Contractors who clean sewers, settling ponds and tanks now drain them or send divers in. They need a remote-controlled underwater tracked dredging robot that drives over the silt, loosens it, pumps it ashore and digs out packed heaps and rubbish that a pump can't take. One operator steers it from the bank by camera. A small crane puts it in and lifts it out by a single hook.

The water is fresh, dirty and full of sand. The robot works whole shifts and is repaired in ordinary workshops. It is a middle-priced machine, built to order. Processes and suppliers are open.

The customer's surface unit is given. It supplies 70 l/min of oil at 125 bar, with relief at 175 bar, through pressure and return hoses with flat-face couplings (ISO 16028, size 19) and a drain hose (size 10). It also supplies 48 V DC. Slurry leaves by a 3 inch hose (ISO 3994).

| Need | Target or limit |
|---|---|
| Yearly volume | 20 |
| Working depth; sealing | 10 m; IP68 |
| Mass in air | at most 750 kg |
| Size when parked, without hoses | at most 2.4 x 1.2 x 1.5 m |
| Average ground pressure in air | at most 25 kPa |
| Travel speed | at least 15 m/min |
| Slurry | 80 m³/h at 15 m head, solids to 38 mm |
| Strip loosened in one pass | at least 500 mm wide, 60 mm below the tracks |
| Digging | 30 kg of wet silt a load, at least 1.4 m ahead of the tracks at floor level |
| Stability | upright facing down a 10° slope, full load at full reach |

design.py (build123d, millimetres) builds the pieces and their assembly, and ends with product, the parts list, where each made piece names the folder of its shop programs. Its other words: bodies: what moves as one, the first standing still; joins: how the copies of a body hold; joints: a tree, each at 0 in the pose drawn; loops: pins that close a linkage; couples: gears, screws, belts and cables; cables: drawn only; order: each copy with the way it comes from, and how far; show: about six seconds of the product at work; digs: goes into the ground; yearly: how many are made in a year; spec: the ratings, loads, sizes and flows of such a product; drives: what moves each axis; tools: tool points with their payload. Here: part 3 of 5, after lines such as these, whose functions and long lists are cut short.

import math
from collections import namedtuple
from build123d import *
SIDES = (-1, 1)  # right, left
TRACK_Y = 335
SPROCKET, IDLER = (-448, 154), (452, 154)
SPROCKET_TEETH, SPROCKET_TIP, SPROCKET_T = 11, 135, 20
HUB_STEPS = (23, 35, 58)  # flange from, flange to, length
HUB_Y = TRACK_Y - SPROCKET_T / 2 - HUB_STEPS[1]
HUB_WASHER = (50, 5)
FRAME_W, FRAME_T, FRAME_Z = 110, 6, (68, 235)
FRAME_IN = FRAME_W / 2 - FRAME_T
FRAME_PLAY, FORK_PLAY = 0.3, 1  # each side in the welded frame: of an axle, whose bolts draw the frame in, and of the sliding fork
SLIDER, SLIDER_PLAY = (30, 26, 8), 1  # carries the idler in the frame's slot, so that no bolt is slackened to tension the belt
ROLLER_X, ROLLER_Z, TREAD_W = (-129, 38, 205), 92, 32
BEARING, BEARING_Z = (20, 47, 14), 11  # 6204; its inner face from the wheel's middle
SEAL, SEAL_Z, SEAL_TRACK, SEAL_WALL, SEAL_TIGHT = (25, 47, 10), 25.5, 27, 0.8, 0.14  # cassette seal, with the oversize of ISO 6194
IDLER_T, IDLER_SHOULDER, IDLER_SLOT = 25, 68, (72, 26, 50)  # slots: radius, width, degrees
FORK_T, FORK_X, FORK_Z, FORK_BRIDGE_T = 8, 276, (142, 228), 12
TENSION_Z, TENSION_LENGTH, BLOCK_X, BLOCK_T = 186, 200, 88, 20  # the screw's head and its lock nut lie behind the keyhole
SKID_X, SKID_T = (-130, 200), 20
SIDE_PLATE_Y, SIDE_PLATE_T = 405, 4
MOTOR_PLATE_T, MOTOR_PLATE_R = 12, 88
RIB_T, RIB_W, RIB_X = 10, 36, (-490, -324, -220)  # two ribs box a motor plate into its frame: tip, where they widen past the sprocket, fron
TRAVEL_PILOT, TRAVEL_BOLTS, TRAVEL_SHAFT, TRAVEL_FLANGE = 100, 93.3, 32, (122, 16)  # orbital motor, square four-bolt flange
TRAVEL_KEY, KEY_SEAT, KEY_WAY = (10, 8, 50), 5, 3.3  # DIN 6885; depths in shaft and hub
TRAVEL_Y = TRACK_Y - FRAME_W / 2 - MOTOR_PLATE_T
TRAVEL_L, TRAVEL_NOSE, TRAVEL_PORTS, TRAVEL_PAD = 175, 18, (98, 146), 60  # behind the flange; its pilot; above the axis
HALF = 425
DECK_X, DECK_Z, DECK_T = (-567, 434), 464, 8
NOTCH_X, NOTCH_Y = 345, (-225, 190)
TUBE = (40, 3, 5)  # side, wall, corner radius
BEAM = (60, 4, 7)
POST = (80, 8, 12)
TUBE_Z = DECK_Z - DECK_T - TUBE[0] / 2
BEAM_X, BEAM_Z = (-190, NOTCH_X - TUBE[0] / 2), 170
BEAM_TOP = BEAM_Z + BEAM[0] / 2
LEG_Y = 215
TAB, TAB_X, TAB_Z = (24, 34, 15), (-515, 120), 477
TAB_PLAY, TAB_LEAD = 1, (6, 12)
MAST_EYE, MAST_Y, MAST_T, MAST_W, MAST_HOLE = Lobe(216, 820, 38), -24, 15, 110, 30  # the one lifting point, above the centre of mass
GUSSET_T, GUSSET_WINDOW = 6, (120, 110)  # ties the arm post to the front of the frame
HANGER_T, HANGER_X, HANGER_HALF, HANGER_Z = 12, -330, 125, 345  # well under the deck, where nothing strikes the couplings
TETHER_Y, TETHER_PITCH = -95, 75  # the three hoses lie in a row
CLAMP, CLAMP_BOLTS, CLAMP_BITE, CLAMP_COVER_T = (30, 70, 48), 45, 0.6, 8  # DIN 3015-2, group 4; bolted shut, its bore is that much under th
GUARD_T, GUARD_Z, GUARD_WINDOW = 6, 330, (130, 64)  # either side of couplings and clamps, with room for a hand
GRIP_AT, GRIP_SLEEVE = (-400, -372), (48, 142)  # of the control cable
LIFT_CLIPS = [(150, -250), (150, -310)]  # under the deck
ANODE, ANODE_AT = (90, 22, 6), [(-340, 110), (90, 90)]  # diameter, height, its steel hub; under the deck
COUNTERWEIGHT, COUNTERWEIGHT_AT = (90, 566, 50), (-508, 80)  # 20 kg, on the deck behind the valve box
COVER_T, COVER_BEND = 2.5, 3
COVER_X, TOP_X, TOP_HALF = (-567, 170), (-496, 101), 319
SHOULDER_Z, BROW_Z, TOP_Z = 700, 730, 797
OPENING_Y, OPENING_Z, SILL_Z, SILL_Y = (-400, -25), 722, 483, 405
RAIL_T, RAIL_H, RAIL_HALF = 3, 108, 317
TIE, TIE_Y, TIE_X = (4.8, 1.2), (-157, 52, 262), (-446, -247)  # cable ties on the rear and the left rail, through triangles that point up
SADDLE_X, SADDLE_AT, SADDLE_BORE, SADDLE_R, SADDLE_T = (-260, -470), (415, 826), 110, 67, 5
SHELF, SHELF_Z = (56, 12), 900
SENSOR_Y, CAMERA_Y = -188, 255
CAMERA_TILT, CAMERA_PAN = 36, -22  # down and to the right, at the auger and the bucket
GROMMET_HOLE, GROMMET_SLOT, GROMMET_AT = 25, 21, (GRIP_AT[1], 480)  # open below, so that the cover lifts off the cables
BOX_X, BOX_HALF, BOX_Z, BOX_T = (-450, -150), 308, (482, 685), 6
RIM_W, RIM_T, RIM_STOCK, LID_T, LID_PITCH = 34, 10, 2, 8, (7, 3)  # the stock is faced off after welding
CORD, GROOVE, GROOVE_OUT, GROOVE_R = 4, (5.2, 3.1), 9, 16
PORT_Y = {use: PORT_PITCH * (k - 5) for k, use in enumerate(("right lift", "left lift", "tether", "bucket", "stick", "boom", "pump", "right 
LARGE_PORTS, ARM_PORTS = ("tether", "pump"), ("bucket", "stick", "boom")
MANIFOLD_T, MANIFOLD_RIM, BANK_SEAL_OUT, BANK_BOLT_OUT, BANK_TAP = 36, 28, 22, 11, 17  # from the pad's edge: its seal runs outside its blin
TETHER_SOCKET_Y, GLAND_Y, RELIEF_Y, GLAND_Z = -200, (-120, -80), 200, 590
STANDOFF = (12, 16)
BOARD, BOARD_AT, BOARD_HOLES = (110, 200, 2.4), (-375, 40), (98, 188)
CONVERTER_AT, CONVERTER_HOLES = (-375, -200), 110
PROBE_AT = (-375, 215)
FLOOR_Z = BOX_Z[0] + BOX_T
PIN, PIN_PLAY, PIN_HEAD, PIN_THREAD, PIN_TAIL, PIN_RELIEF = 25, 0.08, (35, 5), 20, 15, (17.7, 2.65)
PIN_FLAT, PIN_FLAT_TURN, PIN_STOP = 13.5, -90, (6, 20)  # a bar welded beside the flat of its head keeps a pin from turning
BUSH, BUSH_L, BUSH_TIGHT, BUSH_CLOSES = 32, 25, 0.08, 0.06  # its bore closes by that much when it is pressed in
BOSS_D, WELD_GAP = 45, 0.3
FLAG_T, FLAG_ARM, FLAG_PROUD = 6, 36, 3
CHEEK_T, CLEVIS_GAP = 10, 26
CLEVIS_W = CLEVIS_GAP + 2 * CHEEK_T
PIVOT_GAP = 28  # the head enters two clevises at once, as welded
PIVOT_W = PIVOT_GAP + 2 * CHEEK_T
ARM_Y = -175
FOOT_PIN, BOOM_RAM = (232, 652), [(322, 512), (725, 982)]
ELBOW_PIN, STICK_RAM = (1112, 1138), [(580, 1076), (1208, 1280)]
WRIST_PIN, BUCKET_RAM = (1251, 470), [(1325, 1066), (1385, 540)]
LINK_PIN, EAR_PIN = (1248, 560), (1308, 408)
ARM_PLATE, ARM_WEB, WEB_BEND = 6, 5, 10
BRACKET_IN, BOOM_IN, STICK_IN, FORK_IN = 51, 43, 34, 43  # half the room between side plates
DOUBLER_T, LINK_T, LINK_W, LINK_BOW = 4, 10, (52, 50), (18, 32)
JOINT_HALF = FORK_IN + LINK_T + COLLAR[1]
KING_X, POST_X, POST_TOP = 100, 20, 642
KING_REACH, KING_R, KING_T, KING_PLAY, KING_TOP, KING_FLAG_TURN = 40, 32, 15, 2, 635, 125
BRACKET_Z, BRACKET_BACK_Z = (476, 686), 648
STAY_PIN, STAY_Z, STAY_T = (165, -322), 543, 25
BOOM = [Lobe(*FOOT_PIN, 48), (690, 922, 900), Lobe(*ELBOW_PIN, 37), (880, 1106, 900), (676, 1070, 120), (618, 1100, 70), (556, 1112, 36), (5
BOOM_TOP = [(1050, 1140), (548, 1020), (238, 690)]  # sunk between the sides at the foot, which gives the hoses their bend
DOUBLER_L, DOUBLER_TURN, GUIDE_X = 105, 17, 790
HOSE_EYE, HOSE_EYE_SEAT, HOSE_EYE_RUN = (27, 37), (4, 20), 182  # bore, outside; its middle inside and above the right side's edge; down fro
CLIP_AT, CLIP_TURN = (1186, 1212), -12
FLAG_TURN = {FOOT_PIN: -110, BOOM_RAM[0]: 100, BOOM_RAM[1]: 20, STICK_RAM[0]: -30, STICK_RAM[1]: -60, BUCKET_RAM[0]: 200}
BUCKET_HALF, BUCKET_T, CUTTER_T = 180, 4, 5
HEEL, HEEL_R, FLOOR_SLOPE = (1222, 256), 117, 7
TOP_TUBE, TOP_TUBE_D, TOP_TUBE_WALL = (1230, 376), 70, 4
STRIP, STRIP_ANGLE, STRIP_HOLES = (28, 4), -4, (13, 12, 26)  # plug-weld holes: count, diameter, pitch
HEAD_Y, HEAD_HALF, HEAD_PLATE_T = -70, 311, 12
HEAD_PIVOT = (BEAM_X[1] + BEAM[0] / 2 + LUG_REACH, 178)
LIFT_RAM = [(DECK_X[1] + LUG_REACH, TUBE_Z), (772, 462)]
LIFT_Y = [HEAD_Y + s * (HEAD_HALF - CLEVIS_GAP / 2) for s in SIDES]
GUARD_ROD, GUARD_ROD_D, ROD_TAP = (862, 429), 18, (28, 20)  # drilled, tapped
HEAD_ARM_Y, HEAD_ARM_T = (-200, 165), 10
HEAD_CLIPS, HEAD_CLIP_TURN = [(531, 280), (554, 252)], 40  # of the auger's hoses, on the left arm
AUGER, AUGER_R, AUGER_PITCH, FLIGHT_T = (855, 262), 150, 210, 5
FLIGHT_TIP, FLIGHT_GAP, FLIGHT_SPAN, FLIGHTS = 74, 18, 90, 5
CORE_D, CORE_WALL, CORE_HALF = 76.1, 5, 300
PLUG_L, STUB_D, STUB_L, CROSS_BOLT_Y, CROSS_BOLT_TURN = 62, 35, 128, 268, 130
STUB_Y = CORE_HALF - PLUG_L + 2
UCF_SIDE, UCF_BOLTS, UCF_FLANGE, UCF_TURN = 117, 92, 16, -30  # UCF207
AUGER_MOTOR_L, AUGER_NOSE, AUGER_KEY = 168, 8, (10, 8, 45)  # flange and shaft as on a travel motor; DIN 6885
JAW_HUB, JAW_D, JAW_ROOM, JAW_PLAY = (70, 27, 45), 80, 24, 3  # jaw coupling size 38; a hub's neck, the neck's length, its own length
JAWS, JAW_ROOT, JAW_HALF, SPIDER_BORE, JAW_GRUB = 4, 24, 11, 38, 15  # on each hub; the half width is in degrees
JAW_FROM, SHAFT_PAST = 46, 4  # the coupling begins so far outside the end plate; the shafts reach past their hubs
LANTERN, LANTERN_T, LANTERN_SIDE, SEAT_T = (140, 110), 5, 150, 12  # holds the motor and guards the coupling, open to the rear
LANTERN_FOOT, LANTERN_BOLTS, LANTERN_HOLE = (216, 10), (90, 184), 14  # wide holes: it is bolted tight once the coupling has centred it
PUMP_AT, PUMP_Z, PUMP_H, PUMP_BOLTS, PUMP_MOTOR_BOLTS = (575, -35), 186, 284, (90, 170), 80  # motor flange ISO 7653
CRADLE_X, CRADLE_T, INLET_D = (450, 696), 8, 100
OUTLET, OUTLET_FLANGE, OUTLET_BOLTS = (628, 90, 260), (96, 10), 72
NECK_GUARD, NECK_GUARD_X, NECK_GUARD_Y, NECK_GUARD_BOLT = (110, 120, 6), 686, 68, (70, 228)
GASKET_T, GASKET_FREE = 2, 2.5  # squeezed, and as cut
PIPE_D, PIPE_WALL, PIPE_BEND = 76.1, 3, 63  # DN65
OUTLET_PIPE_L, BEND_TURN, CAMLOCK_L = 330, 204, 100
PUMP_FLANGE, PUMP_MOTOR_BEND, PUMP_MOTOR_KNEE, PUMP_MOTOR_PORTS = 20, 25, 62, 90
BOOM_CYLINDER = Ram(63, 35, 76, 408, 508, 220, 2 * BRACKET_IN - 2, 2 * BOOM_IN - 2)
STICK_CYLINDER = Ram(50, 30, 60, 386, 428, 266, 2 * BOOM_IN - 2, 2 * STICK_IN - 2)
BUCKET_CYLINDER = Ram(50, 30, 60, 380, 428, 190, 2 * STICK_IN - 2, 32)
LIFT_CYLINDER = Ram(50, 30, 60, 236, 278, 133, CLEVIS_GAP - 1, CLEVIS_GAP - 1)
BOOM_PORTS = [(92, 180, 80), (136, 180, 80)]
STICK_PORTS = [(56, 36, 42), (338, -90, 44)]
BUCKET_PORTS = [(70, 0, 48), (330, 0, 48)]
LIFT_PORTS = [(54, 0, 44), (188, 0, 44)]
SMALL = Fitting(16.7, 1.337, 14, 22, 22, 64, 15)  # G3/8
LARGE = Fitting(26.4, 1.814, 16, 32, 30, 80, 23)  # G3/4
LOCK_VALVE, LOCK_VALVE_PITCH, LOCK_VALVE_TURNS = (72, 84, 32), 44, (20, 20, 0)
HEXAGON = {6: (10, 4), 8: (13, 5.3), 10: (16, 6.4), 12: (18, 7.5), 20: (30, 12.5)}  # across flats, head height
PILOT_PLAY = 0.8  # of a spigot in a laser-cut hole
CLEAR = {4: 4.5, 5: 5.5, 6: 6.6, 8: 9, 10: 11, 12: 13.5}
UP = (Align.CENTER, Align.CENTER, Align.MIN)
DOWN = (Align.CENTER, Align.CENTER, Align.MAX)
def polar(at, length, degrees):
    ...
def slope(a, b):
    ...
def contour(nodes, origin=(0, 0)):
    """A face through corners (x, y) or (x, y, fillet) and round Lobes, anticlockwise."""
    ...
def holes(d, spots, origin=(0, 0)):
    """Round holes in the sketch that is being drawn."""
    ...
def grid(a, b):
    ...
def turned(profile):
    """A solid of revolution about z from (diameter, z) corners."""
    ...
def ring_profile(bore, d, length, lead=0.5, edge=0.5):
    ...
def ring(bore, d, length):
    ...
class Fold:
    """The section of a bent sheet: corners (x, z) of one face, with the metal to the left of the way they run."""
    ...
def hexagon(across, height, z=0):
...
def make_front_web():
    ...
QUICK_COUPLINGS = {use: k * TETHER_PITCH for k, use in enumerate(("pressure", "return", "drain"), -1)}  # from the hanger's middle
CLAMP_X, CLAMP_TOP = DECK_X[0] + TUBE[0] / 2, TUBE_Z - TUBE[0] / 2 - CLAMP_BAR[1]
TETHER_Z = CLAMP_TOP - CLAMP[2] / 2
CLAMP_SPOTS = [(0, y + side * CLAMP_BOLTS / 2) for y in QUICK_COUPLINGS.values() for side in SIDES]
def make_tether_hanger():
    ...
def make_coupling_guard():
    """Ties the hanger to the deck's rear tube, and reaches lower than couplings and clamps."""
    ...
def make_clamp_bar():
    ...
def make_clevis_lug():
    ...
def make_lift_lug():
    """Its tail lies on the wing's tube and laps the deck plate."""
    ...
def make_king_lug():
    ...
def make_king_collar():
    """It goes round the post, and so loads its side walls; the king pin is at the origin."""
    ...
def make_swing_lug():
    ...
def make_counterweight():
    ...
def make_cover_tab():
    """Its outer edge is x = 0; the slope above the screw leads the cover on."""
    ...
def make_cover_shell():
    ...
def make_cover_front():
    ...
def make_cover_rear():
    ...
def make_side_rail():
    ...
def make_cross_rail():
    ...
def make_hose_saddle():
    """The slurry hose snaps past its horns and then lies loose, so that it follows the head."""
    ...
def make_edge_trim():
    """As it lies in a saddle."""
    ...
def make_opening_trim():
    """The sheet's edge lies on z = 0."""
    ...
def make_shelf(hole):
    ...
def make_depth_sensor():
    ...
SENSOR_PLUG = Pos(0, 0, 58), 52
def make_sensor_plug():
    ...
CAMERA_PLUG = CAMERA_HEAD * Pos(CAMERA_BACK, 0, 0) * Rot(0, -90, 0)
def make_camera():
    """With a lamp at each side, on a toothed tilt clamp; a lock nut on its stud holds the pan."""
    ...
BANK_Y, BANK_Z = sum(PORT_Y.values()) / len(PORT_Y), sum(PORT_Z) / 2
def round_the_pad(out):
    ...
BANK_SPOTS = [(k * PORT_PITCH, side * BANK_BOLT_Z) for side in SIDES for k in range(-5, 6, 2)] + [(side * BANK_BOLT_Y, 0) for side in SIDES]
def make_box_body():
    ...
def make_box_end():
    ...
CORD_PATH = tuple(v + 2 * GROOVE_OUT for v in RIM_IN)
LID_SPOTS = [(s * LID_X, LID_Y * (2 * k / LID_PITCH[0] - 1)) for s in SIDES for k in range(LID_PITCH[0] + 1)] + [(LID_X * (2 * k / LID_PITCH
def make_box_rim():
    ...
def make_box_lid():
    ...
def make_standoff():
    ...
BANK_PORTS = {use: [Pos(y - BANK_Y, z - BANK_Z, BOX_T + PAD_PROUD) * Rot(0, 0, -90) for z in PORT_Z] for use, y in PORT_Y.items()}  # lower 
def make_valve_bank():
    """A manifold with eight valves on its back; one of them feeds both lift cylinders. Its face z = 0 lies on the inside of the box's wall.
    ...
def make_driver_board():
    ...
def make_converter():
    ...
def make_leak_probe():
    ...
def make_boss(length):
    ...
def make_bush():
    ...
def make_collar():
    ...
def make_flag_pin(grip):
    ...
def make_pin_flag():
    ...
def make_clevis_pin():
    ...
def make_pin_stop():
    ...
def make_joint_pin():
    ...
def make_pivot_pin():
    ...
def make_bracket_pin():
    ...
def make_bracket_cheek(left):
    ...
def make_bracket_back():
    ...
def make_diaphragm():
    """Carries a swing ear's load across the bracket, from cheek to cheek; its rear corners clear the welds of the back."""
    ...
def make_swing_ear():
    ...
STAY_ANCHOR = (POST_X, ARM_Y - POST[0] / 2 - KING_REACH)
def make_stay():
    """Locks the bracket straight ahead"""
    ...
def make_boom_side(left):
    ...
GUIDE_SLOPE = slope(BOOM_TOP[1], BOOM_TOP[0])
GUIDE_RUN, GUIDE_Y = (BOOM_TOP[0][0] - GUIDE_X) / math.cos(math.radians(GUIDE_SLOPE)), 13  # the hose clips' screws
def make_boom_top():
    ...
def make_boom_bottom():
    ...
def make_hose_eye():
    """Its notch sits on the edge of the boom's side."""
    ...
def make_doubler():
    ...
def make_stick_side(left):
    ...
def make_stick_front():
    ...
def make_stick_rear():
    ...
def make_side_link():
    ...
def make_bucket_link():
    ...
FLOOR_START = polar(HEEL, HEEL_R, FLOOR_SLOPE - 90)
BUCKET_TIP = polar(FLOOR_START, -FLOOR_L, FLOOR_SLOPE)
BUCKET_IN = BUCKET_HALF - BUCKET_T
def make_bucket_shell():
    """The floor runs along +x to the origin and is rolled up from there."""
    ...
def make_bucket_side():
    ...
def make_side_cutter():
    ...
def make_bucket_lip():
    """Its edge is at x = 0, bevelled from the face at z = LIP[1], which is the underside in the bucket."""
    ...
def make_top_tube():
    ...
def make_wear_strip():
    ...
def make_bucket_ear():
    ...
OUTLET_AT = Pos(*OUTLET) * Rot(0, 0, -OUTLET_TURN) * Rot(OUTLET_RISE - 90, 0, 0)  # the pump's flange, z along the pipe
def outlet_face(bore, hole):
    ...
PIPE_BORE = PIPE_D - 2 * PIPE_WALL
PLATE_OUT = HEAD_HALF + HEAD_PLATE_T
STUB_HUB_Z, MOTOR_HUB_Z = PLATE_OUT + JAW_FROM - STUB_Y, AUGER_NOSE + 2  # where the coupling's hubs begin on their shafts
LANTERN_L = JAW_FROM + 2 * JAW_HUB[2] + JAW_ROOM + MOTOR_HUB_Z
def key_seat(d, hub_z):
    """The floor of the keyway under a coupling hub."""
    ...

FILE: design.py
def jaws(count):
    """So many jaws of the coupling, evenly spaced."""
    with BuildSketch() as faces:
        with PolarLocations(0, count):
            Polygon((0, 0), *[polar((0, 0), JAW_D, side * JAW_HALF) for side in SIDES], align=None)
        Circle(JAW_D / 2, mode=Mode.INTERSECT)
        Circle(JAW_ROOT, mode=Mode.SUBTRACT)
    return faces.sketch


def hub_grub(bore):
    """Its tip bears on the key."""
    return Pos(bore / 2 - KEY_SEAT + AUGER_KEY[1] + 8, 0, JAW_GRUB) * Rot(0, 90, 0)


def make_jaw_hub(bore):
    neck, neck_l, length = JAW_HUB
    with BuildPart() as hub:
        add(turned([(bore + 2, 0), (neck - 2, 0), (neck, 1), (neck, neck_l), (JAW_D, neck_l), (JAW_D, length), (bore, length), (bore, 1)]))
        with BuildSketch(Plane.XY.offset(length)):
            add(jaws(JAWS))
        extrude(amount=JAW_ROOM - JAW_PLAY)
        Box(bore / 2 + KEY_WAY, AUGER_KEY[0], length, align=(Align.MIN, Align.CENTER, Align.MIN), mode=Mode.SUBTRACT)
        with Locations(Plane.YZ.shift_origin((0, 0, JAW_GRUB))):
            Cylinder(4, neck, align=UP, mode=Mode.SUBTRACT)
    return hub.part


def make_spider():
    """Lies between the jaws of both hubs; its pips keep them apart."""
    with BuildPart() as spider:
        with BuildSketch():
            Circle(JAW_D / 2 - 0.5)
            Circle(SPIDER_BORE / 2, mode=Mode.SUBTRACT)
            add(jaws(2 * JAWS), mode=Mode.SUBTRACT)
        extrude(amount=JAW_ROOM / 2 - JAW_PLAY, both=True)
        with PolarLocations((JAW_ROOT + JAW_D / 2) / 2, 2 * JAWS, start_angle=90 / JAWS):
            Cylinder(2.5, JAW_ROOM)
    return spider.part


def make_lantern_foot():
    """Goes round the left flange bearing."""
    with BuildPart() as foot:
        with BuildSketch():
            RectangleRounded(LANTERN_SIDE, LANTERN_FOOT[0], 24)
            RectangleRounded(UCF_SIDE + 7, UCF_SIDE + 7, 12, mode=Mode.SUBTRACT)
            holes(LANTERN_HOLE, grid(*LANTERN_BOLTS))
        extrude(amount=LANTERN_FOOT[1])
    return foot.part


LANTERN_HALF = LANTERN[0] / 2
LANTERN_FOLD = Fold([(-LANTERN_HALF, LANTERN[1] - LANTERN_HALF), (-LANTERN_HALF, -LANTERN_HALF), (LANTERN_HALF, -LANTERN_HALF), (LANTERN_HALF, LANTERN[1] - LANTERN_HALF)], LANTERN_T, LANTERN_T)
SHELL_L = LANTERN_L - LANTERN_FOOT[1] - SEAT_T


def make_lantern_shell():
    return LANTERN_FOLD.bend(LANTERN_FOLD.strip(SHELL_L))


def make_motor_seat():
    with BuildPart() as seat:
        with BuildSketch():
            RectangleRounded(LANTERN_SIDE, LANTERN_SIDE, 12)
            holes(TRAVEL_PILOT + PILOT_PLAY, [(0, 0)])
            holes(12, grid(TRAVEL_BOLTS, TRAVEL_BOLTS))
        extrude(amount=SEAT_T)
    return seat.part


def make_flange_housing():
    with BuildPart() as housing:
        with BuildSketch():
            RectangleRounded(UCF_SIDE, UCF_SIDE, (UCF_SIDE - UCF_BOLTS) / 2)
            holes(14, grid(UCF_BOLTS, UCF_BOLTS))
        extrude(amount=UCF_FLANGE)
        with Locations((0, 0, UCF_FLANGE)):
            Cone(44.5, 41.4, 18, align=UP)
        with Locations(Plane.YZ.shift_origin((0, 0, 26)).offset(38)):
            Cylinder(3.5, 11, align=UP)  # grease nipple
        with Locations((0, 0, 19)):
            Sphere(36.05, mode=Mode.SUBTRACT)
        Cylinder(45, 11, mode=Mode.SUBTRACT)
    return housing.part


def make_flange_outer_ring():
    with BuildPart() as outer:
        with Locations((0, 0, 19)):
            Sphere(36)
            Cylinder(40, 20, mode=Mode.INTERSECT)
            Cylinder(23.1, 20, mode=Mode.SUBTRACT)
        with Locations((0, 0, 9), (0, 0, 29)):
            Cylinder(31, 2.4, mode=Mode.SUBTRACT)
    return outer.part


GRUBS = [Rot(0, 0, turn) * Pos(STUB_D / 2 + 8, 0, 38.4) * Rot(0, 90, 0) for turn in (-100, 20)]


def make_flange_inner_ring():
    with BuildPart() as inner:
        with Locations((0, 0, 1.5)):
            add(turned(ring_profile(STUB_D, 46.1, 42.9, 0.6, 0.6)))
        with Locations(*GRUBS):
            Cylinder(4, 10, align=DOWN, mode=Mode.SUBTRACT)
    return inner.part


def make_auger_motor_shaft():
    d, end = TRAVEL_SHAFT - 0.02, MOTOR_HUB_Z + JAW_HUB[2] + SHAFT_PAST
    with BuildPart() as shaft:
        add(turned([*MOTOR_JOURNAL, (42, AUGER_NOSE), (d, AUGER_NOSE), (d, end - 1), (d - 2, end), (0, end)]))
        keyway(key_seat(TRAVEL_SHAFT, MOTOR_HUB_Z), AUGER_KEY)
    return shaft.part


# ================================================================ slurry pump
PUMP = Pos(*PUMP_AT, PUMP_Z)
NECK_GUARD_SEAT = PUMP.inverse() * Location(Plane.YZ.shift_origin((0, *NECK_GUARD_BOLT)).offset(NECK_GUARD_X))
PUMP_TIES = [polar((0, 0), 72, turn) for turn in (65, 245)]


def make_pump_casing():
    """Volute, oil chamber and motor flange; it draws from below."""
    outlet = Plane(PUMP.inverse() * OUTLET_AT * Rot(180, 0, 0))
    with BuildPart() as casing:
        with Locations((4, 0, 18)):
            Cylinder(112, 92, align=UP)
        fillet(casing.edges().filter_by(GeomType.CIRCLE), 28)
        add(turned([(0, 0), (214, 0), (214, 17), (150, 24), (150, 122), (124, 128), (112, 150), (112, 232), (118, 234), (118, PUMP_H - PUMP_FLANGE), (0, PUMP_H - PUMP_FLANGE)]))
        with BuildSketch(Plane.XY.offset(PUMP_H)):
            RectangleRounded(116, 116, 16)
            holes(12, grid(PUMP_MOTOR_BOLTS, PUMP_MOTOR_BOLTS))
        extrude(amount=-PUMP_FLANGE)
        with Locations(outlet):
            Cylinder(40, 86, align=UP)
        with Locations(NECK_GUARD_SEAT):
            Cylinder(10, 40, align=DOWN)
            Cylinder(5, 16, align=DOWN, mode=Mode.SUBTRACT)
        for tie in PUMP_TIES:  # tie bolts of the oil chamber, between two ears
            with Locations(*[Pos(*tie, PUMP_H - drop) * Rot(0, 0, slope(tie, (0, 0))) * Pos(6, 0, 0) for drop in (8, 58)]):
                Box(28, 16, 12)
            with Locations((*tie, PUMP_H - 2)):
                Cylinder(4, 70, align=DOWN)
                add(hexagon(*HEXAGON[8]))
        with BuildSketch(outlet):
            add(outlet_face(PIPE_BORE, 10))
        extrude(amount=14)
        with Locations((6, 0, 28)):
            Cylinder(96, 72, align=UP, mode=Mode.SUBTRACT)
        with Locations(outlet):
            Cylinder(33, 72, align=UP, mode=Mode.SUBTRACT)
        add(turned([(0, 0), (90, 0), (90, 30), (40.1, 30), (40.1, 139.9), (80.1, 139.9), (80.1, 158.1), (70, 158.1), (70, 219.9), (80.1, 219.9), (80.1, 238.1), (60, 238.1), (60, PUMP_H - 10), (80, PUMP_H - 10), (80, PUMP_H), (0, PUMP_H)]), mode=Mode.SUBTRACT)
        with Locations(*grid(*PUMP_BOLTS)):
            Cylinder(5, 15, align=UP, mode=Mode.SUBTRACT)
    return casing.part


SPLINE_AF, SPLINE_L = 20, 32


def make_impeller():
    """Three open vanes, swept back for its anticlockwise run, on the shaft with its two bearings."""
    with BuildPart() as impeller:
        add(turned([(0, 70), (36, 74), (50, 88), (172, 88), (172, 97), (40, 97), (40, 140), (80, 140), (80, 158), (46, 158), (46, 220), (80, 220), (80, 238), (40, 238), (40, PUMP_H - 14), (0, PUMP_H - 14)]))
        with BuildSketch(Plane.XY.offset(32)):
            with PolarLocations(0, 3):
                SlotArc(Edge.make_three_point_arc((32, 0), (42, -38), (8, -80)), 9)
        extrude(amount=57)
        with BuildSketch(Plane.XY.offset(PUMP_H - 14)):
            RegularPolygon(SPLINE_AF / 2 + 0.03, 6, major_radius=False)  # the splined socket
        extrude(amount=-SPLINE_L, mode=Mode.SUBTRACT)
    return impeller.part


PUMP_MOTOR_HEAD = Pos(0, 0, PUMP_MOTOR_KNEE) * Rot(0, PUMP_MOTOR_BEND, 0)
PUMP_MOTOR_OILWAYS = [PUMP_MOTOR_HEAD * Location(Plane((0, s * 46, PUMP_MOTOR_PORTS), x_dir=x, z_dir=(0, s, 0))) for s, x in ((-1, (0.2, 0, -1)), (1, (1, 0, 0.7)))]
PUMP_MOTOR_DRAIN = PUMP_MOTOR_HEAD * Location(Plane((50, 0, 48), x_dir=(0, -1, -1), z_dir=(1, 0, 0)))

def make_pump_motor():
    """Bent-axis piston motor; the flange's face is z = 0."""
    with BuildPart() as motor:
        with BuildSketch():
            RectangleRounded(110, 110, 13)
            holes(CLEAR[12], grid(PUMP_MOTOR_BOLTS, PUMP_MOTOR_BOLTS))
        extrude(amount=14)
        Cylinder(39.95, 8, align=DOWN)
        Cylinder(45, PUMP_MOTOR_KNEE, align=UP)
        with Locations((0, 0, PUMP_MOTOR_KNEE)):
            Sphere(45.5)
        with Locations(PUMP_MOTOR_HEAD):
            Cylinder(44, PUMP_MOTOR_PORTS - 20, align=UP)
        with BuildSketch(Plane(PUMP_MOTOR_HEAD).offset(PUMP_MOTOR_PORTS - 22)):
            add(contour([(-30, -46, 4), (30, -46, 4), (44, -24, 4), (44, 24, 4), (30, 46, 4), (-30, 46, 4), (-44, 24, 4), (-44, -24, 4)]))
        extrude(amount=44)
        with Locations(*[PUMP_MOTOR_HEAD * Pos(*spot, PUMP_MOTOR_PORTS + 22) for spot in grid(50, 58)]):
            add(hexagon(*HEXAGON[10]))  # bolts of the end cover
        with Locations(PUMP_MOTOR_HEAD * Pos(44, 0, PUMP_MOTOR_PORTS) * Rot(0, 90, 0), PUMP_MOTOR_HEAD * Pos(0, 0, PUMP_MOTOR_PORTS + 22)):
            Cylinder(14, 3, align=UP)  # plugs of the spare ports
            add(hexagon(19, 6, 3))
        with Locations(PUMP_MOTOR_DRAIN):
            Cylinder(14, 20, align=DOWN)
        for place in PUMP_MOTOR_OILWAYS:
            port(place, LARGE)
        port(PUMP_MOTOR_DRAIN)
        add(turned([(0, -8), (30.1, -8), (30.1, 14.9), (60.1, 14.9), (60.1, 50.1), (0, 50.1)]), mode=Mode.SUBTRACT)
    return motor.part


def make_pump_motor_shaft():
    with BuildPart() as shaft:
        add(turned([(0, -13), (30, -13), (30, 15), (60, 15), (60, 50), (0, 50)]))
        with BuildSketch(Plane.XY.offset(-13)):
            RegularPolygon(SPLINE_AF / 2, 6, major_radius=False)
        extrude(amount=1 - SPLINE_L)
    return shaft.part


# ================================================================ where the pieces go
ABOVE, BELOW, FRONT, REAR, LEFT, RIGHT = (0, 0, 1), (0, 0, -1), (1, 0, 0), (-1, 0, 0), (0, 1, 0), (0, -1, 0)


def across(at, y, side=-1, turn=0):
    """At a point of the side view, z toward that side, x turned so many degrees up from forward."""
    return Pos(at[0], y, at[1]) * Rot(-90 * side, 0, 0) * Rot(0, 0, -side * turn)


def along(at, y, degrees=0):
    """At a point of the side view, x turned so many degrees up from forward."""
    return Pos(at[0], y, at[1]) * Rot(0, -degrees, 0)


def pair(at, middle, inside, thickness, turn=0):
    """A right and a left plate whose inner faces are so far from the middle."""
    return [across(at, middle - inside, -1, turn), across(at, middle + inside + thickness, -1, turn)]


def outward(at, middle, distance, turn=0):
    """Right and left, z pointing away from the middle."""
    return [across(at, middle + s * distance, s, turn) for s in SIDES]


def facing(origin, z, x=None):
    return Location(Plane(origin, x_dir=x, z_dir=z))


def pattern(place, points, z=0):
    return [place * Pos(*point, z) for point in points]


def shifted(places, z):
    return [place * Pos(0, 0, z) for place in places]


def flat(lists):
    return [item for items in (lists.values() if isinstance(lists, dict) else lists) for item in items]


def fit(part, places):
    """Copies at a list of places, or at a table of them by use."""
    return [place * part for place in (flat(places) if isinstance(places, dict) else places)]


def ram_place(pins, y):
    return along(pins[0], y, slope(*pins))


def rod_place(ram, pins, y):
    return ram_place(pins, y) * Pos(math.dist(*pins) - ram.closed, 0, 0)


# ---------------------------------------------------------------- tracks
TRACKS = [s * TRACK_Y for s in SIDES]
ROLLER_HALF = FRAME_IN - FRAME_PLAY
FORK_HALF = FRAME_IN - FORK_PLAY - FORK_T
ROLLERS = [((x, ROLLER_Z), y) for y in TRACKS for x in ROLLER_X]
IDLERS = [(IDLER, y) for y in TRACKS]
WHEELS = ROLLERS + IDLERS
TRAVEL_SHAFTS = outward(SPROCKET, 0, TRAVEL_Y)
TRAVEL_MOTORS = [across(SPROCKET, s * TRAVEL_Y, s, 90 + 90 * s) for s in SIDES]
HUBS = outward(SPROCKET, 0, HUB_Y)
RIB_Z = FRAME_Z[1] - RIB_T / 2 - SPROCKET[1]  # from the sprocket's axis; the upper rib is flush with the frame's top
RIBS = [facing((SPROCKET[0], s * (TRACK_Y - FRAME_W / 2), SPROCKET[1] + z - s * RIB_T / 2), (0, 0, s), FRONT) for s in SIDES for z in (-RIB_Z, RIB_Z)]
TENSION_HEADS = [facing((FORK_X - FORK_BRIDGE_T - TENSION_LENGTH, y, TENSION_Z), REAR) for y in TRACKS]
PLATE_BOLTS = [across((x, ROLLER_Z), s * SIDE_PLATE_Y, s) for s in SIDES for x in ROLLER_X[::2]]


def wheel_ends(wheels, distance):
    return flat(outward(at, y, distance) for at, y in wheels)


def inboard(wheels):
    """At the wheels' middles, z toward the robot's."""
    return [across(at, y, -round(y / TRACK_Y)) for at, y in wheels]


# ---------------------------------------------------------------- chassis, cover and valve box
RIM_X = (DECK_X[0] + TUBE[0] / 2, DECK_X[1] - TUBE[0] / 2)  # middle lines of the deck's frame
RIM_Y = HALF - TUBE[0] / 2
STAY_CHEEKS = (STAY_Z - CLEVIS_W / 2, STAY_Z + CLEVIS_GAP / 2)
KING_COLLARS = (DECK_Z, KING_TOP - KING_T)
KING_LUGS = (KING_COLLARS[0] + KING_T, KING_COLLARS[1] - KING_PLAY - KING_T)
TABS = [facing((x - s * TAB[2] / 2, s * (HALF - COVER_T - TAB_PLAY), DECK_Z), (s, 0, 0), (0, s, 0)) for x in TAB_X for s in SIDES]
COUPLINGS = {use: facing((HANGER_X, TETHER_Y + y, TETHER_Z), REAR) for use, y in QUICK_COUPLINGS.items()}
SWIVELS = {use: facing((HANGER_X + HANGER_T + 1, TETHER_Y + y, TETHER_Z), FRONT) for use, y in QUICK_COUPLINGS.items()}
CLAMP_BAR_AT = Pos(CLAMP_X, TETHER_Y, CLAMP_TOP)
CLAMPS = {use: [facing((CLAMP_X, TETHER_Y + y, TETHER_Z), way, FRONT) for way in (ABOVE, BELOW)] for use, y in QUICK_COUPLINGS.items()}  # upper half, lower half
ANODES = [facing((*spot, DECK_Z - DECK_T), BELOW) for spot in ANODE_AT]
GRIP = Pos(*GRIP_AT, DECK_Z)
SENSOR_AT = Pos(TOP_X[0] - SHELF[0] / 2, SENSOR_Y, SHELF_Z) * Rot(0, 0, 180)
CAMERA_SHELF = Pos(TOP_X[1] + SHELF[0] / 2, CAMERA_Y, SHELF_Z - SHELF[1])
CAMERA_AT = CAMERA_SHELF * Pos(0, 0, SHELF[1]) * Rot(0, 0, CAMERA_PAN)
TIES = [facing((TOP_X[0] + RAIL_T, y, TOP_Z), RIGHT, FRONT) for y in TIE_Y] + [facing((x, RAIL_HALF - RAIL_T, TOP_Z), REAR, RIGHT) for x in TIE_X]
RIM_TOP = BOX_Z[1] + RIM_T
BANK = facing((BOX_X[1] - BOX_T, BANK_Y, BANK_Z), FRONT, LEFT)
TETHER_SOCKET = facing((BOX_X[0], TETHER_SOCKET_Y, GLAND_Z), REAR)
TETHER_PLUG = TETHER_SOCKET * Pos(0, 0, TETHER_SOCKET_L)
SADDLES = [facing((x, *SADDLE_AT), FRONT, LEFT) for x in SADDLE_X]
PLUGS_OUTSIDE = [SENSOR_AT * SENSOR_PLUG[0], CAMERA_AT * CAMERA_PLUG]
STANDOFFS = {
    "board": pattern(Pos(*BOARD_AT, FLOOR_Z), grid(*BOARD_HOLES)),
    "converter": pattern(Pos(*CONVERTER_AT, FLOOR_Z), [(0, s * CONVERTER_HOLES / 2) for s in SIDES]),
    "probe": [Pos(*PROBE_AT, FLOOR_Z)],
}
SHELF_TOP = FLOOR_Z + STANDOFF[1]

# ---------------------------------------------------------------- arm
J_PIN = BUCKET_RAM[1]
RAMS = {"boom": (BOOM_CYLINDER, BOOM_RAM, ARM_Y), "stick": (STICK_CYLINDER, STICK_RAM, ARM_Y), "bucket": (BUCKET_CYLINDER, BUCKET_RAM, ARM_Y),
        "right lift": (LIFT_CYLINDER, LIFT_RAM, LIFT_Y[0]), "left lift": (LIFT_CYLINDER, LIFT_RAM, LIFT_Y[1])}
BARREL = {name: ram_place(pins, y) for name, (_, pins, y) in RAMS.items()}
ROD = {name: rod_place(*ram) for name, ram in RAMS.items()}
LIFTS = ("right lift", "left lift")
BRACKET_OUT, BOOM_OUT, STICK_OUT = BRACKET_IN + CHEEK_T, BOOM_IN + ARM_PLATE, STICK_IN + ARM_PLATE
FLAG_PINS = {"bracket": ((FOOT_PIN, BOOM_RAM[0]), BRACKET_OUT), "boom": ((BOOM_RAM[1], STICK_RAM[0]), BOOM_OUT), "stick": ((STICK_RAM[1], BUCKET_RAM[0]), STICK_OUT)}
FLAGS = {link: [across(pin, ARM_Y + half, 1, FLAG_TURN[pin]) for pin in pins] for link, (pins, half) in FLAG_PINS.items()}
FLAGS["king"] = [Pos(KING_X, ARM_Y, KING_TOP) * Rot(0, 0, KING_FLAG_TURN)]
FOOT_BOSS, ARM_BOSS = 2 * BRACKET_IN - 2, 2 * FORK_IN - 1
STICK_BOSSES = (ELBOW_PIN, LINK_PIN, WRIST_PIN)
BUSHES = {
    "boom": outward(FOOT_PIN, ARM_Y, FOOT_BOSS / 2 - BUSH_L),
    "stick": flat(outward(pin, ARM_Y, ARM_BOSS / 2 - BUSH_L) for pin in STICK_BOSSES),
    "bucket link": flat(outward(pin, ARM_Y, ARM_BOSS / 2 - BUSH_L) for pin in (J_PIN, EAR_PIN)),
    "head": [across(HEAD_PIVOT, y - s * BUSH_L / 2, s) for s, y in zip(SIDES, HEAD_ARM_Y)],
}
ARM_PINS, BUCKET_PINS = ([across(pin, ARM_Y + JOINT_HALF, -1, PIN_FLAT_TURN) for pin in pins] for pins in ((ELBOW_PIN, LINK_PIN, J_PIN), (WRIST_PIN, EAR_PIN)))
CLEVIS_PINS = {
    "deck": [across(LIFT_RAM[0], y + s * CLEVIS_W / 2, -s, PIN_FLAT_TURN) for s, y in zip(SIDES, LIFT_Y)],
    "head": [across(LIFT_RAM[1], y + s * (CLEVIS_GAP / 2 + HEAD_PLATE_T), -s, PIN_FLAT_TURN) for s, y in zip(SIDES, LIFT_Y)],
    "stay": [facing((*at, STAY_Z + CLEVIS_W / 2), BELOW, LEFT) for at in (STAY_PIN, STAY_ANCHOR)],
}
PIVOT_PINS = [across(HEAD_PIVOT, y - s * PIVOT_W / 2, s, PIN_FLAT_TURN) for s, y in zip(SIDES, HEAD_ARM_Y)]
BESIDE_FLAT = Pos(PIN_FLAT + WELD_GAP + PIN_STOP[0] / 2, 0, -PIN_STOP[0] / 2) * Rot(90, 0, 0)
ARM_STOPS = {"Arm": ARM_PINS, "stay": CLEVIS_PINS["stay"]}
PIN_STOPS = {"Bucket": BUCKET_PINS, "deck": CLEVIS_PINS["deck"], "head": CLEVIS_PINS["head"], "Pivot": PIVOT_PINS}
PIN_ENDS = {**{use: shifted(pins, CLEVIS_W) for use, pins in CLEVIS_PINS.items()}, "Pivot": shifted(PIVOT_PINS, PIVOT_W), "Bucket": shifted(BUCKET_PINS, 2 * JOINT_HALF)}
NIPPLES = {**{use: [pin * facing((0, 0, -PIN_HEAD[1]), BELOW) for pin in pins] for use, pins in (("Arm", ARM_PINS), ("Bucket", BUCKET_PINS), ("Pivot", PIVOT_PINS))},
           "bracket": shifted(FLAGS["bracket"], FLAG_T + FLAG_PROUD)}
WASHER = (21, 37, 3)  # ISO 7089
CLIPS = {
    "lift": [facing((*spot, DECK_Z - DECK_T), BELOW, FRONT) for spot in LIFT_CLIPS],
    "head": [across(spot, HEAD_ARM_Y[1] + HEAD_ARM_T / 2, 1, 180 + HEAD_CLIP_TURN) for spot in HEAD_CLIPS],
    "boom": [along(polar(BOOM_TOP[0], -GUIDE_RUN, GUIDE_SLOPE), ARM_Y + s * GUIDE_Y, GUIDE_SLOPE) * Rot(0, 0, 90 - 90 * s) for s in SIDES],
    "stick": [across(CLIP_AT, ARM_Y + s * STICK_OUT, s, 90 + 90 * s + CLIP_TURN) for s in SIDES],
}
BACK_SLOPE = slope(FOOT_PIN, BOOM[-1]) - math.degrees(math.asin(BOOM[0].r / math.dist(FOOT_PIN, BOOM[-1][:2])))  # of the boom's edge, from foot to knee
HOSE_EYE_AT = along(polar(BOOM[-1], -HOSE_EYE_RUN, BACK_SLOPE), ARM_Y - BOOM_IN, BACK_SLOPE) * facing((0, *HOSE_EYE_SEAT), FRONT, LEFT)
HOSE_NIPPLES = [Pos((clip * Pos(0, *clip_eye(FERRULE_D))).position) * Rot(0, 90 - CLIP_TURN, 0) for clip in CLIPS["stick"]]
SWIVEL_ENDS = {"stick": shifted(HOSE_NIPPLES, NIPPLE_Z[1] - 1), "drain": [SWIVELS["drain"]]}

# ---------------------------------------------------------------- head
FLANGE_BEARINGS = [across(AUGER, HEAD_Y + s * PLATE_OUT, s, turn) for s, turn in zip(SIDES, (UCF_TURN, 180))]  # the left one's nipple is toward the lantern's opening
STUBS = outward(AUGER, HEAD_Y, STUB_Y, CROSS_BOLT_TURN)
CROSS_BOLTS = [stub * facing((CORE_D / 2, 0, CROSS_BOLT_Y - STUB_Y), FRONT, ABOVE) for stub in STUBS]
LANTERN_AT, AUGER_MOTOR_Y = across(AUGER, HEAD_Y + PLATE_OUT, 1), HEAD_Y + PLATE_OUT + LANTERN_L
AUGER_MOTOR_AT, AUGER_SHAFT_AT = across(AUGER, AUGER_MOTOR_Y, -1, 90), across(AUGER, AUGER_MOTOR_Y, -1, CROSS_BOLT_TURN + 180 / JAWS)
STUB_HUB, MOTOR_HUB = STUBS[1] * Pos(0, 0, STUB_HUB_Z), AUGER_SHAFT_AT * Pos(0, 0, MOTOR_HUB_Z)
AUGER_KEYS = [STUBS[1] * Location(key_seat(STUB_D, STUB_HUB_Z)), AUGER_SHAFT_AT * Location(key_seat(TRAVEL_SHAFT, MOTOR_HUB_Z))]
GRUB_SCREWS = {"bearing": [bearing * grub for bearing in FLANGE_BEARINGS for grub in GRUBS], "stub": [STUB_HUB * hub_grub(STUB_D)], "motor": [MOTOR_HUB * hub_grub(TRAVEL_SHAFT)]}
PUMP_MOTOR_AT = PUMP * Pos(0, 0, PUMP_H)


def flights(side):
    return [across(AUGER, HEAD_Y + side * (FLIGHT_GAP + k * AUGER_PITCH * FLIGHT_SPAN / 360), side, FLIGHT_TIP - k * FLIGHT_SPAN) for k in range(FLIGHTS)]


def past_bend(angle):
    return Pos(PIPE_BEND, 0, 0) * Rot(0, angle, 0) * Pos(-PIPE_BEND, 0, 0)


OUTLET_PIPE = OUTLET_AT * Pos(0, 0, GASKET_T + OUTLET_FLANGE[1])
OUTLET_BEND = OUTLET_PIPE * Pos(0, 0, OUTLET_PIPE_L) * Rot(0, 0, BEND_TURN)
CAMLOCK = OUTLET_BEND * past_bend(90)


# ---------------------------------------------------------------- hose fittings and screws, by use
def ram_elbows(name, ports, turns):
    return [BARREL[name] * ram_port(at) * Rot(0, 0, turn) for at, turn in zip(ports, turns)]


LOCK_VALVES = [BARREL[name] * ram_port(LIFT_PORTS[0]) * Rot(0, 0, 90 + 90 * s) for s, name in zip(SIDES, LIFTS)]
BOX_PORTS = {use: [BANK * place for place in places] for use, places in BANK_PORTS.items()}
SMALL_PORTS = [use for use in PORT_Y if use not in LARGE_PORTS + ARM_PORTS]
ELBOWS = {
    "box": [BOX_PORTS[use][0] for use in SMALL_PORTS],
    "boom": ram_elbows("boom", BOOM_PORTS, (-90, -90)),
    "stick": ram_elbows("stick", STICK_PORTS, (180, 180)),
    "bucket": ram_elbows("bucket", BUCKET_PORTS, (176, -175)),
    **{name: [valve * place * Rot(0, 0, -s * turn) for place, turn in zip(LOCK_VALVE_PORTS, LOCK_VALVE_TURNS)] + ram_elbows(name, LIFT_PORTS[1:], [-90 * s]) for s, name, valve in zip(SIDES, LIFTS, LOCK_VALVES)},
    "drain": [PUMP_MOTOR_AT * PUMP_MOTOR_DRAIN],
}
MOTOR_ELBOWS = {
    **{f"{name} track": [motor * travel_port(k) * Rot(0, 0, 90 + 90 * s) for k in range(2)] for name, s, motor in zip(("right", "left"), SIDES, TRAVEL_MOTORS)},
    "auger": [AUGER_MOTOR_AT * travel_port(k) * Rot(0, 0, -50) for k in range(2)],
}
LARGE_ELBOWS = {"box": [BOX_PORTS[use][0] for use in LARGE_PORTS], "pump": [PUMP_MOTOR_AT * place for place in PUMP_MOTOR_OILWAYS]}
FLAG_BOLTS = {link: [flag * Pos(FLAG_ARM, 0, FLAG_T) for flag in flags] for link, flags in FLAGS.items()}
M8X16 = {
    "box": pattern(Pos(0, 0, DECK_Z + BOX_T), BOX_FEET),
    "anode": shifted(ANODES, ANODE[2]),
    "grip": shifted([GRIP], 3),
}
M10X20 = {"pump": pattern(PUMP * Rot(180, 0, 0), grid(*PUMP_BOLTS), CRADLE_T), "guard": shifted([PUMP * NECK_GUARD_SEAT], NECK_GUARD[2])}
M10X25 = {
    "guard rod": outward(GUARD_ROD, HEAD_Y, PLATE_OUT),
    "outlet": pattern(OUTLET_PIPE, grid(OUTLET_BOLTS, OUTLET_BOLTS)),
}
M10X30 = {name: pattern(hub, HUB_SPOTS, HUB_STEPS[1] + SPROCKET_T) for name, hub in zip(("right", "left"), HUBS)}
M12X25 = {
    "inner roller": shifted(inboard(ROLLERS), FRAME_W / 2),
    "outer roller": outward((ROLLER_X[1], ROLLER_Z), 0, TRACK_Y + FRAME_W / 2),
    "hub": shifted(HUBS, HUB_STEPS[2] + HUB_WASHER[1]),
    "lantern": pattern(LANTERN_AT, grid(*LANTERN_BOLTS), LANTERN_FOOT[1]),
}
M12X30 = {"idler": wheel_ends(IDLERS, FORK_HALF + FORK_T + SLIDER[2]), "bearing": flat(pattern(bearing, grid(UCF_BOLTS, UCF_BOLTS), UCF_FLANGE) for bearing in FLANGE_BEARINGS)}
M12_CAPS = {
    **{name: pattern(motor * Rot(180, 0, 0), grid(TRAVEL_BOLTS, TRAVEL_BOLTS), TRAVEL_FLANGE[1]) for name, motor in zip(("right", "left", "auger"), [*TRAVEL_MOTORS, AUGER_MOTOR_AT])},
    "pump motor": pattern(PUMP_MOTOR_AT, grid(PUMP_MOTOR_BOLTS, PUMP_MOTOR_BOLTS), 14),
}

if __name__ == "__main__":
    assembly = Compound(children=[
        # tracks
        *fit(make_belt(), [Pos((SPROCKET[0] + IDLER[0]) / 2, y, SPROCKET[1]) for y in TRACKS]),  # Rubber track
        *fit(make_frame_side(), flat(pair((0, 0), y, FRAME_IN, FRAME_T) for y in TRACKS)),  # Track frame side
        *fit(make_frame_top(), [Pos(0, y, FRAME_Z[1] - FRAME_T) for y in TRACKS]),  # Track frame top
        *fit(make_motor_plate(), pair(SPROCKET, 0, TRAVEL_Y, MOTOR_PLATE_T)),  # Motor plate
        *fit(make_motor_rib(), RIBS),  # Motor rib
        *fit(make_skid(), pair((SKID_X[0], FRAME_Z[1]), 0, TRACK_Y - SKID_T / 2, SKID_T)),  # Skid
        *fit(make_screw_block(), [facing((BLOCK_X, y, TENSION_Z), FRONT, LEFT) for y in TRACKS]),  # Screw block
        *fit(make_hex_bolt(20, TENSION_LENGTH), TENSION_HEADS),  # Tension screw
        *fit(make_nut(20, 10), [facing((BLOCK_X, y, TENSION_Z), REAR) for y in TRACKS]),  # Tension lock nut
        *fit(make_fork_bar(), flat(pair(IDLER, y, FORK_HALF, FORK_T) for y in TRACKS)),  # Fork bar
        *fit(make_fork_bridge(), [facing((FORK_X, y, sum(FORK_Z) / 2), REAR, LEFT) for y in TRACKS]),  # Fork bridge
        *fit(make_idler_slider(), wheel_ends(IDLERS, FORK_HALF + FORK_T)),  # Idler slider
        *fit(make_roller(), [across(*roller) for roller in ROLLERS]),  # Roller
        *fit(make_axle(ROLLER_HALF), inboard(ROLLERS)),  # Roller axle
        *fit(make_sleeve(ROLLER_HALF), wheel_ends(ROLLERS, BEARING_Z + BEARING[2])),  # Roller sleeve
        *fit(make_idler(), pair(IDLER, 0, TRACK_Y - IDLER_T / 2, IDLER_T)),  # Idler
        *fit(make_idler_hub(), [across(*idler) for idler in IDLERS]),  # Idler hub
        *fit(make_axle(FORK_HALF), inboard(IDLERS)),  # Idler axle
        *fit(make_sleeve(FORK_HALF), wheel_ends(IDLERS, BEARING_Z + BEARING[2])),  # Idler sleeve
        *fit(make_bearing_inner(), wheel_ends(WHEELS, BEARING_Z)),  # Bearing inner ring
        *fit(make_bearing_outer(), wheel_ends(WHEELS, BEARING_Z)),  # Bearing outer ring
        *fit(make_seal_case(), wheel_ends(WHEELS, SEAL_Z)),  # Cassette seal
        *fit(make_seal_sleeve(), wheel_ends(WHEELS, SEAL_Z)),  # Cassette seal sleeve
        *fit(make_orbital_motor(TRAVEL_L, TRAVEL_NOSE), TRAVEL_MOTORS),  # Travel motor
        *fit(make_travel_shaft(), TRAVEL_SHAFTS),  # Travel motor shaft
        *fit(make_key(*TRAVEL_KEY), [shaft * Location(TRAVEL_KEY_SEAT) for shaft in TRAVEL_SHAFTS]),  # Travel key
        *fit(make_sprocket_hub(), HUBS),  # Sprocket hub
        *fit(make_hub_washer(), shifted(HUBS, HUB_STEPS[2])),  # Hub washer
        *fit(make_sprocket(), pair(SPROCKET, 0, TRACK_Y - SPROCKET_T / 2, SPROCKET_T)),  # Sprocket
        *fit(make_side_plate(), pair((0, ROLLER_Z), 0, SIDE_PLATE_Y - SIDE_PLATE_T, SIDE_PLATE_T)),  # Side plate
        *fit(make_plate_spacer(), shifted(PLATE_BOLTS, TRACK_Y + FRAME_W / 2 - SIDE_PLATE_Y)),  # Plate spacer
        *fit(make_hex_bolt(12, 40), PLATE_BOLTS),  # Side plate bolt, thread lock
        # chassis
        *fit(make_crossbeam(), [across((x, BEAM_Z), TRACK_Y - FRAME_W / 2) for x in BEAM_X]),  # Crossbeam
        facing((BEAM_X[0] + BEAM[0] / 2, ARM_Y, BEAM_Z), FRONT, LEFT) * make_spine(),  # Spine-1
        *fit(make_deck_leg(), [Pos(x, s * LEG_Y, BEAM_TOP) for x in BEAM_X for s in SIDES]),  # Deck leg
        *fit(make_deck_cross(), [across((x, TUBE_Z), HALF - TUBE[0]) for x in BEAM_X]),  # Deck cross tube
        *fit(make_deck_side(), [facing((RIM_X[0], s * RIM_Y, TUBE_Z), FRONT, (0, -s, 0)) for s in SIDES]),  # Deck side tube
        facing((RIM_X[0], -RIM_Y, TUBE_Z), LEFT, FRONT) * make_deck_rear(),  # Deck rear tube-1
        facing((RIM_X[1], NOTCH_Y[0], TUBE_Z), RIGHT, REAR) * make_right_wing(),  # Right wing tube-1
        facing((RIM_X[1], RIM_Y, TUBE_Z), RIGHT, REAR) * make_left_wing(),  # Left wing tube-1
        Pos(POST_X, ARM_Y, BEAM_TOP) * make_arm_post(),  # Arm post-1
        Pos(0, 0, DECK_Z - DECK_T) * make_deck(),  # Deck-1
        facing((NOTCH_X, 0, BEAM_TOP), FRONT, LEFT) * make_front_web(),  # Front web-1
        across((POST_X + POST[0] / 2, BEAM_TOP), ARM_Y + GUSSET_T / 2) * make_post_gusset(),  # Post gusset-1
        across(MAST_EYE, MAST_Y + MAST_T / 2) * make_lifting_mast(),  # Lifting mast-1
        *fit(make_lift_lug(), flat(pair(LIFT_RAM[0], y, CLEVIS_GAP / 2, CHEEK_T) for y in LIFT_Y)),  # Lift lug
        *fit(make_clevis_lug(), flat(pair(HEAD_PIVOT, y, PIVOT_GAP / 2, CHEEK_T) for y in HEAD_ARM_Y)),  # Clevis lug
        *fit(make_king_collar(), [Pos(KING_X, ARM_Y, z) for z in KING_COLLARS]),  # King collar
        *fit(make_swing_lug(), [Pos(*STAY_ANCHOR, z) * Rot(0, 0, -90) for z in STAY_CHEEKS]),  # Swing lug
        *fit(make_cover_tab(), TABS),  # Cover tab
        Pos(*COUNTERWEIGHT_AT, DECK_Z) * make_counterweight(),  # Counterweight-1
        facing((HANGER_X, TETHER_Y, TETHER_Z), FRONT, LEFT) * make_tether_hanger(),  # Tether hanger-1
        *fit(make_coupling_guard(), pair((HANGER_X, TETHER_Z), TETHER_Y, HANGER_HALF, GUARD_T)),  # Coupling guard
        CLAMP_BAR_AT * make_clamp_bar(),  # Clamp bar-1
        *fit(make_clamp_half(LARGE), CLAMPS["pressure"] + CLAMPS["return"]),  # Hose clamp half
        *fit(make_clamp_half(SMALL), CLAMPS["drain"]),  # Drain clamp half
        *fit(make_clamp_cover(), shifted([lower for _, lower in CLAMPS.values()], CLAMP[2] / 2)),  # Clamp cover

        *fit(make_hex_bolt(10, 70), pattern(CLAMP_BAR_AT * Rot(180, 0, 0), CLAMP_SPOTS, CLAMP[2] + CLAMP_COVER_T)),  # Clamp bolt, thread lock
        *fit(make_quick_coupling(LARGE), [COUPLINGS["pressure"], COUPLINGS["return"]]),  # Quick coupling
        COUPLINGS["drain"] * make_quick_coupling(SMALL),  # Drain coupling-1
        GRIP * make_cable_grip(),  # Cable grip-1
        *fit(make_anode(), ANODES),  # Anode
        # cover
        Rot(0, 0, 90) * make_cover_shell(),  # Cover shell-1
        Pos(COVER_X[1], 0, 0) * make_cover_front(),  # Cover front-1
        Pos(COVER_X[0], 0, 0) * Rot(0, 0, 180) * make_cover_rear(),  # Cover rear-1
        *fit(make_side_rail(), pair((sum(TOP_X) / 2, TOP_Z), 0, RAIL_HALF - RAIL_T, RAIL_T)),  # Side rail
        *fit(make_cross_rail(), [facing((x, 0, TOP_Z), FRONT, LEFT) for x in (TOP_X[0], TOP_X[1] - RAIL_T)]),  # Cross rail
        *fit(make_hose_saddle(), SADDLES),  # Hose saddle
        *fit(make_edge_trim(), SADDLES),  # Edge trim
        Pos(COVER_X[1], ARM_Y, OPENING_Z) * make_opening_trim(),  # Opening trim-1
        SENSOR_AT * Pos(0, 0, -SHELF[1]) * make_shelf(12),  # Sensor shelf-1
        CAMERA_SHELF * make_shelf(CLEAR[12]),  # Camera shelf-1
        SENSOR_AT * make_depth_sensor(),  # Depth sensor-1
        *fit(make_sensor_plug(), PLUGS_OUTSIDE),  # Sensor plug
        CAMERA_AT * make_camera(),  # Camera-1
        CAMERA_SHELF * Rot(180, 0, 0) * make_nut(12, 10.8, 3.6),  # Camera nut-1
        *fit(make_cable_tie(), TIES),  # Cable tie
        facing((COVER_X[0], *GROMMET_AT), REAR) * make_grommet(),  # Grommet-1
        *fit(make_button_screw(), flat(outward((x, TAB_Z), 0, HALF) for x in TAB_X)),  # Cover screw
        # valve box
        Pos(BOX_MID, 0, 0) * make_box_body(),  # Box body-1
        *fit(make_box_end(), [Pos(BOX_MID, s * BOX_HALF, 0) * Rot(0, 0, 90 * s) for s in SIDES]),  # Box end
        Pos(BOX_MID, 0, BOX_Z[1]) * make_box_rim(),  # Box rim-1
        Pos(BOX_MID, 0, RIM_TOP - GROOVE[1] / 2) * make_cord_ring(CORD_PATH),  # Lid seal-1
        Pos(BOX_MID, 0, RIM_TOP) * make_box_lid(),  # Box lid-1
        *fit(make_cap_screw(6, 16), pattern(Pos(BOX_MID, 0, RIM_TOP + LID_T), LID_SPOTS)),  # Lid screw
        *fit(make_standoff(), STANDOFFS),  # Standoff
        BANK * make_valve_bank(),  # Valve bank-1
        BANK * Pos(0, 0, -GROOVE[1] / 2) * make_cord_ring(round_the_pad(BANK_SEAL_OUT)),  # Bank seal-1
        *fit(make_hex_bolt(8, 20), pattern(BANK, BANK_SPOTS, BOX_T)),  # Bank bolt, thread lock
        Pos(*BOARD_AT, SHELF_TOP) * make_driver_board(),  # Driver board-1
        Pos(*CONVERTER_AT, SHELF_TOP) * make_converter(),  # Converter-1
        Pos(*PROBE_AT, SHELF_TOP) * make_leak_probe(),  # Leak probe-1
        *fit(make_cap_screw(4, 8), {use: shifted(places, STANDOFF[1] + (BOARD[2] if use == "board" else 2)) for use, places in STANDOFFS.items()}),  # Standoff screw
        *fit(make_cable_gland(), [facing((BOX_X[0], y, GLAND_Z), REAR) for y in GLAND_Y]),  # Cable gland
        TETHER_SOCKET * make_tether_socket(),  # Tether socket-1
        TETHER_PLUG * make_sensor_plug(),  # Tether plug-1
        facing((BOX_X[0], RELIEF_Y, GLAND_Z), REAR) * make_relief_valve(),  # Relief valve-1
        # bracket
        across(FOOT_PIN, ARM_Y - BRACKET_IN) * make_bracket_cheek(False),  # Right bracket cheek-1
        across(FOOT_PIN, ARM_Y + BRACKET_OUT) * make_bracket_cheek(True),  # Left bracket cheek-1
        facing((KING_X + KING_REACH, ARM_Y, BRACKET_Z[0]), FRONT, LEFT) * make_bracket_back(),  # Bracket back-1
        *fit(make_diaphragm(), [Pos(KING_X + KING_REACH + CHEEK_T, ARM_Y, z) for z in STAY_CHEEKS]),  # Bracket diaphragm
        *fit(make_king_lug(), [Pos(KING_X, ARM_Y, z) * Rot(0, 0, 180) for z in KING_LUGS]),  # King lug
        *fit(make_swing_ear(), [Pos(*STAY_PIN, z) for z in STAY_CHEEKS]),  # Swing ear
        Pos(*STAY_PIN, STAY_Z - STAY_T / 2) * Rot(0, 0, slope(STAY_PIN, STAY_ANCHOR)) * make_stay(),  # Swing stay-1
        # boom
        across(FOOT_PIN, ARM_Y - BOOM_IN) * make_boom_side(False),  # Right boom side-1
        across(FOOT_PIN, ARM_Y + BOOM_OUT) * make_boom_side(True),  # Left boom side-1
        along(FOOT_PIN, ARM_Y) * make_boom_top(),  # Boom top-1
        along(FOOT_PIN, ARM_Y) * make_boom_bottom(),  # Boom bottom-1
        across(FOOT_PIN, ARM_Y + FOOT_BOSS / 2) * make_boss(FOOT_BOSS),  # Foot boss-1
        *fit(make_doubler(), pair(ELBOW_PIN, ARM_Y, BOOM_OUT, DOUBLER_T, DOUBLER_TURN)),  # Doubler
        *fit(make_clip(SMALL.hose), CLIPS["boom"]),  # Boom clip
        HOSE_EYE_AT * make_hose_eye(),  # Hose eye-1
        # stick and links
        across(ELBOW_PIN, ARM_Y - STICK_IN) * make_stick_side(False),  # Right stick side-1
        across(ELBOW_PIN, ARM_Y + STICK_OUT) * make_stick_side(True),  # Left stick side-1
        along(ELBOW_PIN, ARM_Y) * make_stick_front(),  # Stick front-1
        along(ELBOW_PIN, ARM_Y) * make_stick_rear(),  # Stick rear-1
        *fit(make_boss(ARM_BOSS), [across(pin, ARM_Y + ARM_BOSS / 2) for pin in (*STICK_BOSSES, EAR_PIN)]),  # Arm boss
        *fit(make_side_link(), pair(LINK_PIN, ARM_Y, FORK_IN, LINK_T, slope(LINK_PIN, J_PIN))),  # Side link
        *fit(make_bucket_link(), pair(J_PIN, ARM_Y, ARM_BOSS / 2 - 1 - LINK_T, LINK_T, slope(J_PIN, EAR_PIN))),  # Bucket link
        *fit(make_boss(BUSH_L), BUSHES["bucket link"][:2]),  # Link boss
        # bucket
        along(FLOOR_START, ARM_Y, FLOOR_SLOPE) * make_bucket_shell(),  # Bucket shell-1
        *fit(make_bucket_side(), pair(HEEL, ARM_Y, BUCKET_IN, BUCKET_T)),  # Bucket side
        *fit(make_side_cutter(), pair(HEEL, ARM_Y, BUCKET_HALF, CUTTER_T)),  # Side cutter
        along(BUCKET_TIP, ARM_Y, FLOOR_SLOPE) * Rot(180, 0, 0) * make_bucket_lip(),  # Bucket lip-1
        across(TOP_TUBE, ARM_Y + BUCKET_IN, -1, -110) * make_top_tube(),  # Top tube-1
        along(HEEL, ARM_Y, STRIP_ANGLE) * facing((HEEL_R, 0, 0), FRONT, LEFT) * make_wear_strip(),  # Wear strip-1
        *fit(make_bucket_ear(), pair(WRIST_PIN, ARM_Y, FORK_IN, LINK_T)),  # Bucket ear
        # pins
        *fit(make_bush(), BUSHES),  # Bush
        *fit(make_bracket_pin(), shifted(FLAGS["bracket"], -2 * BRACKET_OUT)),  # Bracket pin
        *fit(make_flag_pin(2 * BOOM_OUT), shifted(FLAGS["boom"], -2 * BOOM_OUT)),  # Boom pin
        *fit(make_flag_pin(2 * STICK_OUT), shifted(FLAGS["stick"], -2 * STICK_OUT)),  # Stick pin
        *fit(make_flag_pin(KING_TOP - DECK_Z), shifted(FLAGS["king"], DECK_Z - KING_TOP)),  # King pin
        *fit(make_pin_flag(), FLAGS),  # Pin flag
        *fit(make_joint_pin(), ARM_PINS),  # Arm pin
        *fit(make_joint_pin(), BUCKET_PINS),  # Bucket pin
        *fit(make_clevis_pin(), CLEVIS_PINS),  # Clevis pin
        *fit(make_pivot_pin(), PIVOT_PINS),  # Pivot pin
        *fit(make_pin_stop(), [pin * BESIDE_FLAT for pin in flat(ARM_STOPS)]),  # Arm pin stop
        *fit(make_pin_stop(), [pin * BESIDE_FLAT for pin in flat(PIN_STOPS)]),  # Pin stop
        *fit(make_collar(), flat(outward(pin, ARM_Y, FORK_IN + LINK_T) for pin in (ELBOW_PIN, LINK_PIN, J_PIN))),  # Arm collar
        *fit(make_collar(), flat(outward(pin, ARM_Y, FORK_IN + LINK_T) for pin in (WRIST_PIN, EAR_PIN))),  # Bucket collar
        *fit(ring(*WASHER), shifted(ARM_PINS, 2 * JOINT_HALF)),  # Arm pin washer
        *fit(make_nut(20, 10), shifted(ARM_PINS, 2 * JOINT_HALF + WASHER[2])),  # Arm pin nut, thread lock
        *fit(ring(*WASHER), PIN_ENDS),  # Pin washer
        *fit(make_nut(20, 10), shifted(flat(PIN_ENDS), WASHER[2])),  # Pin nut, thread lock
        *fit(make_grease_nipple(), NIPPLES),  # Grease nipple
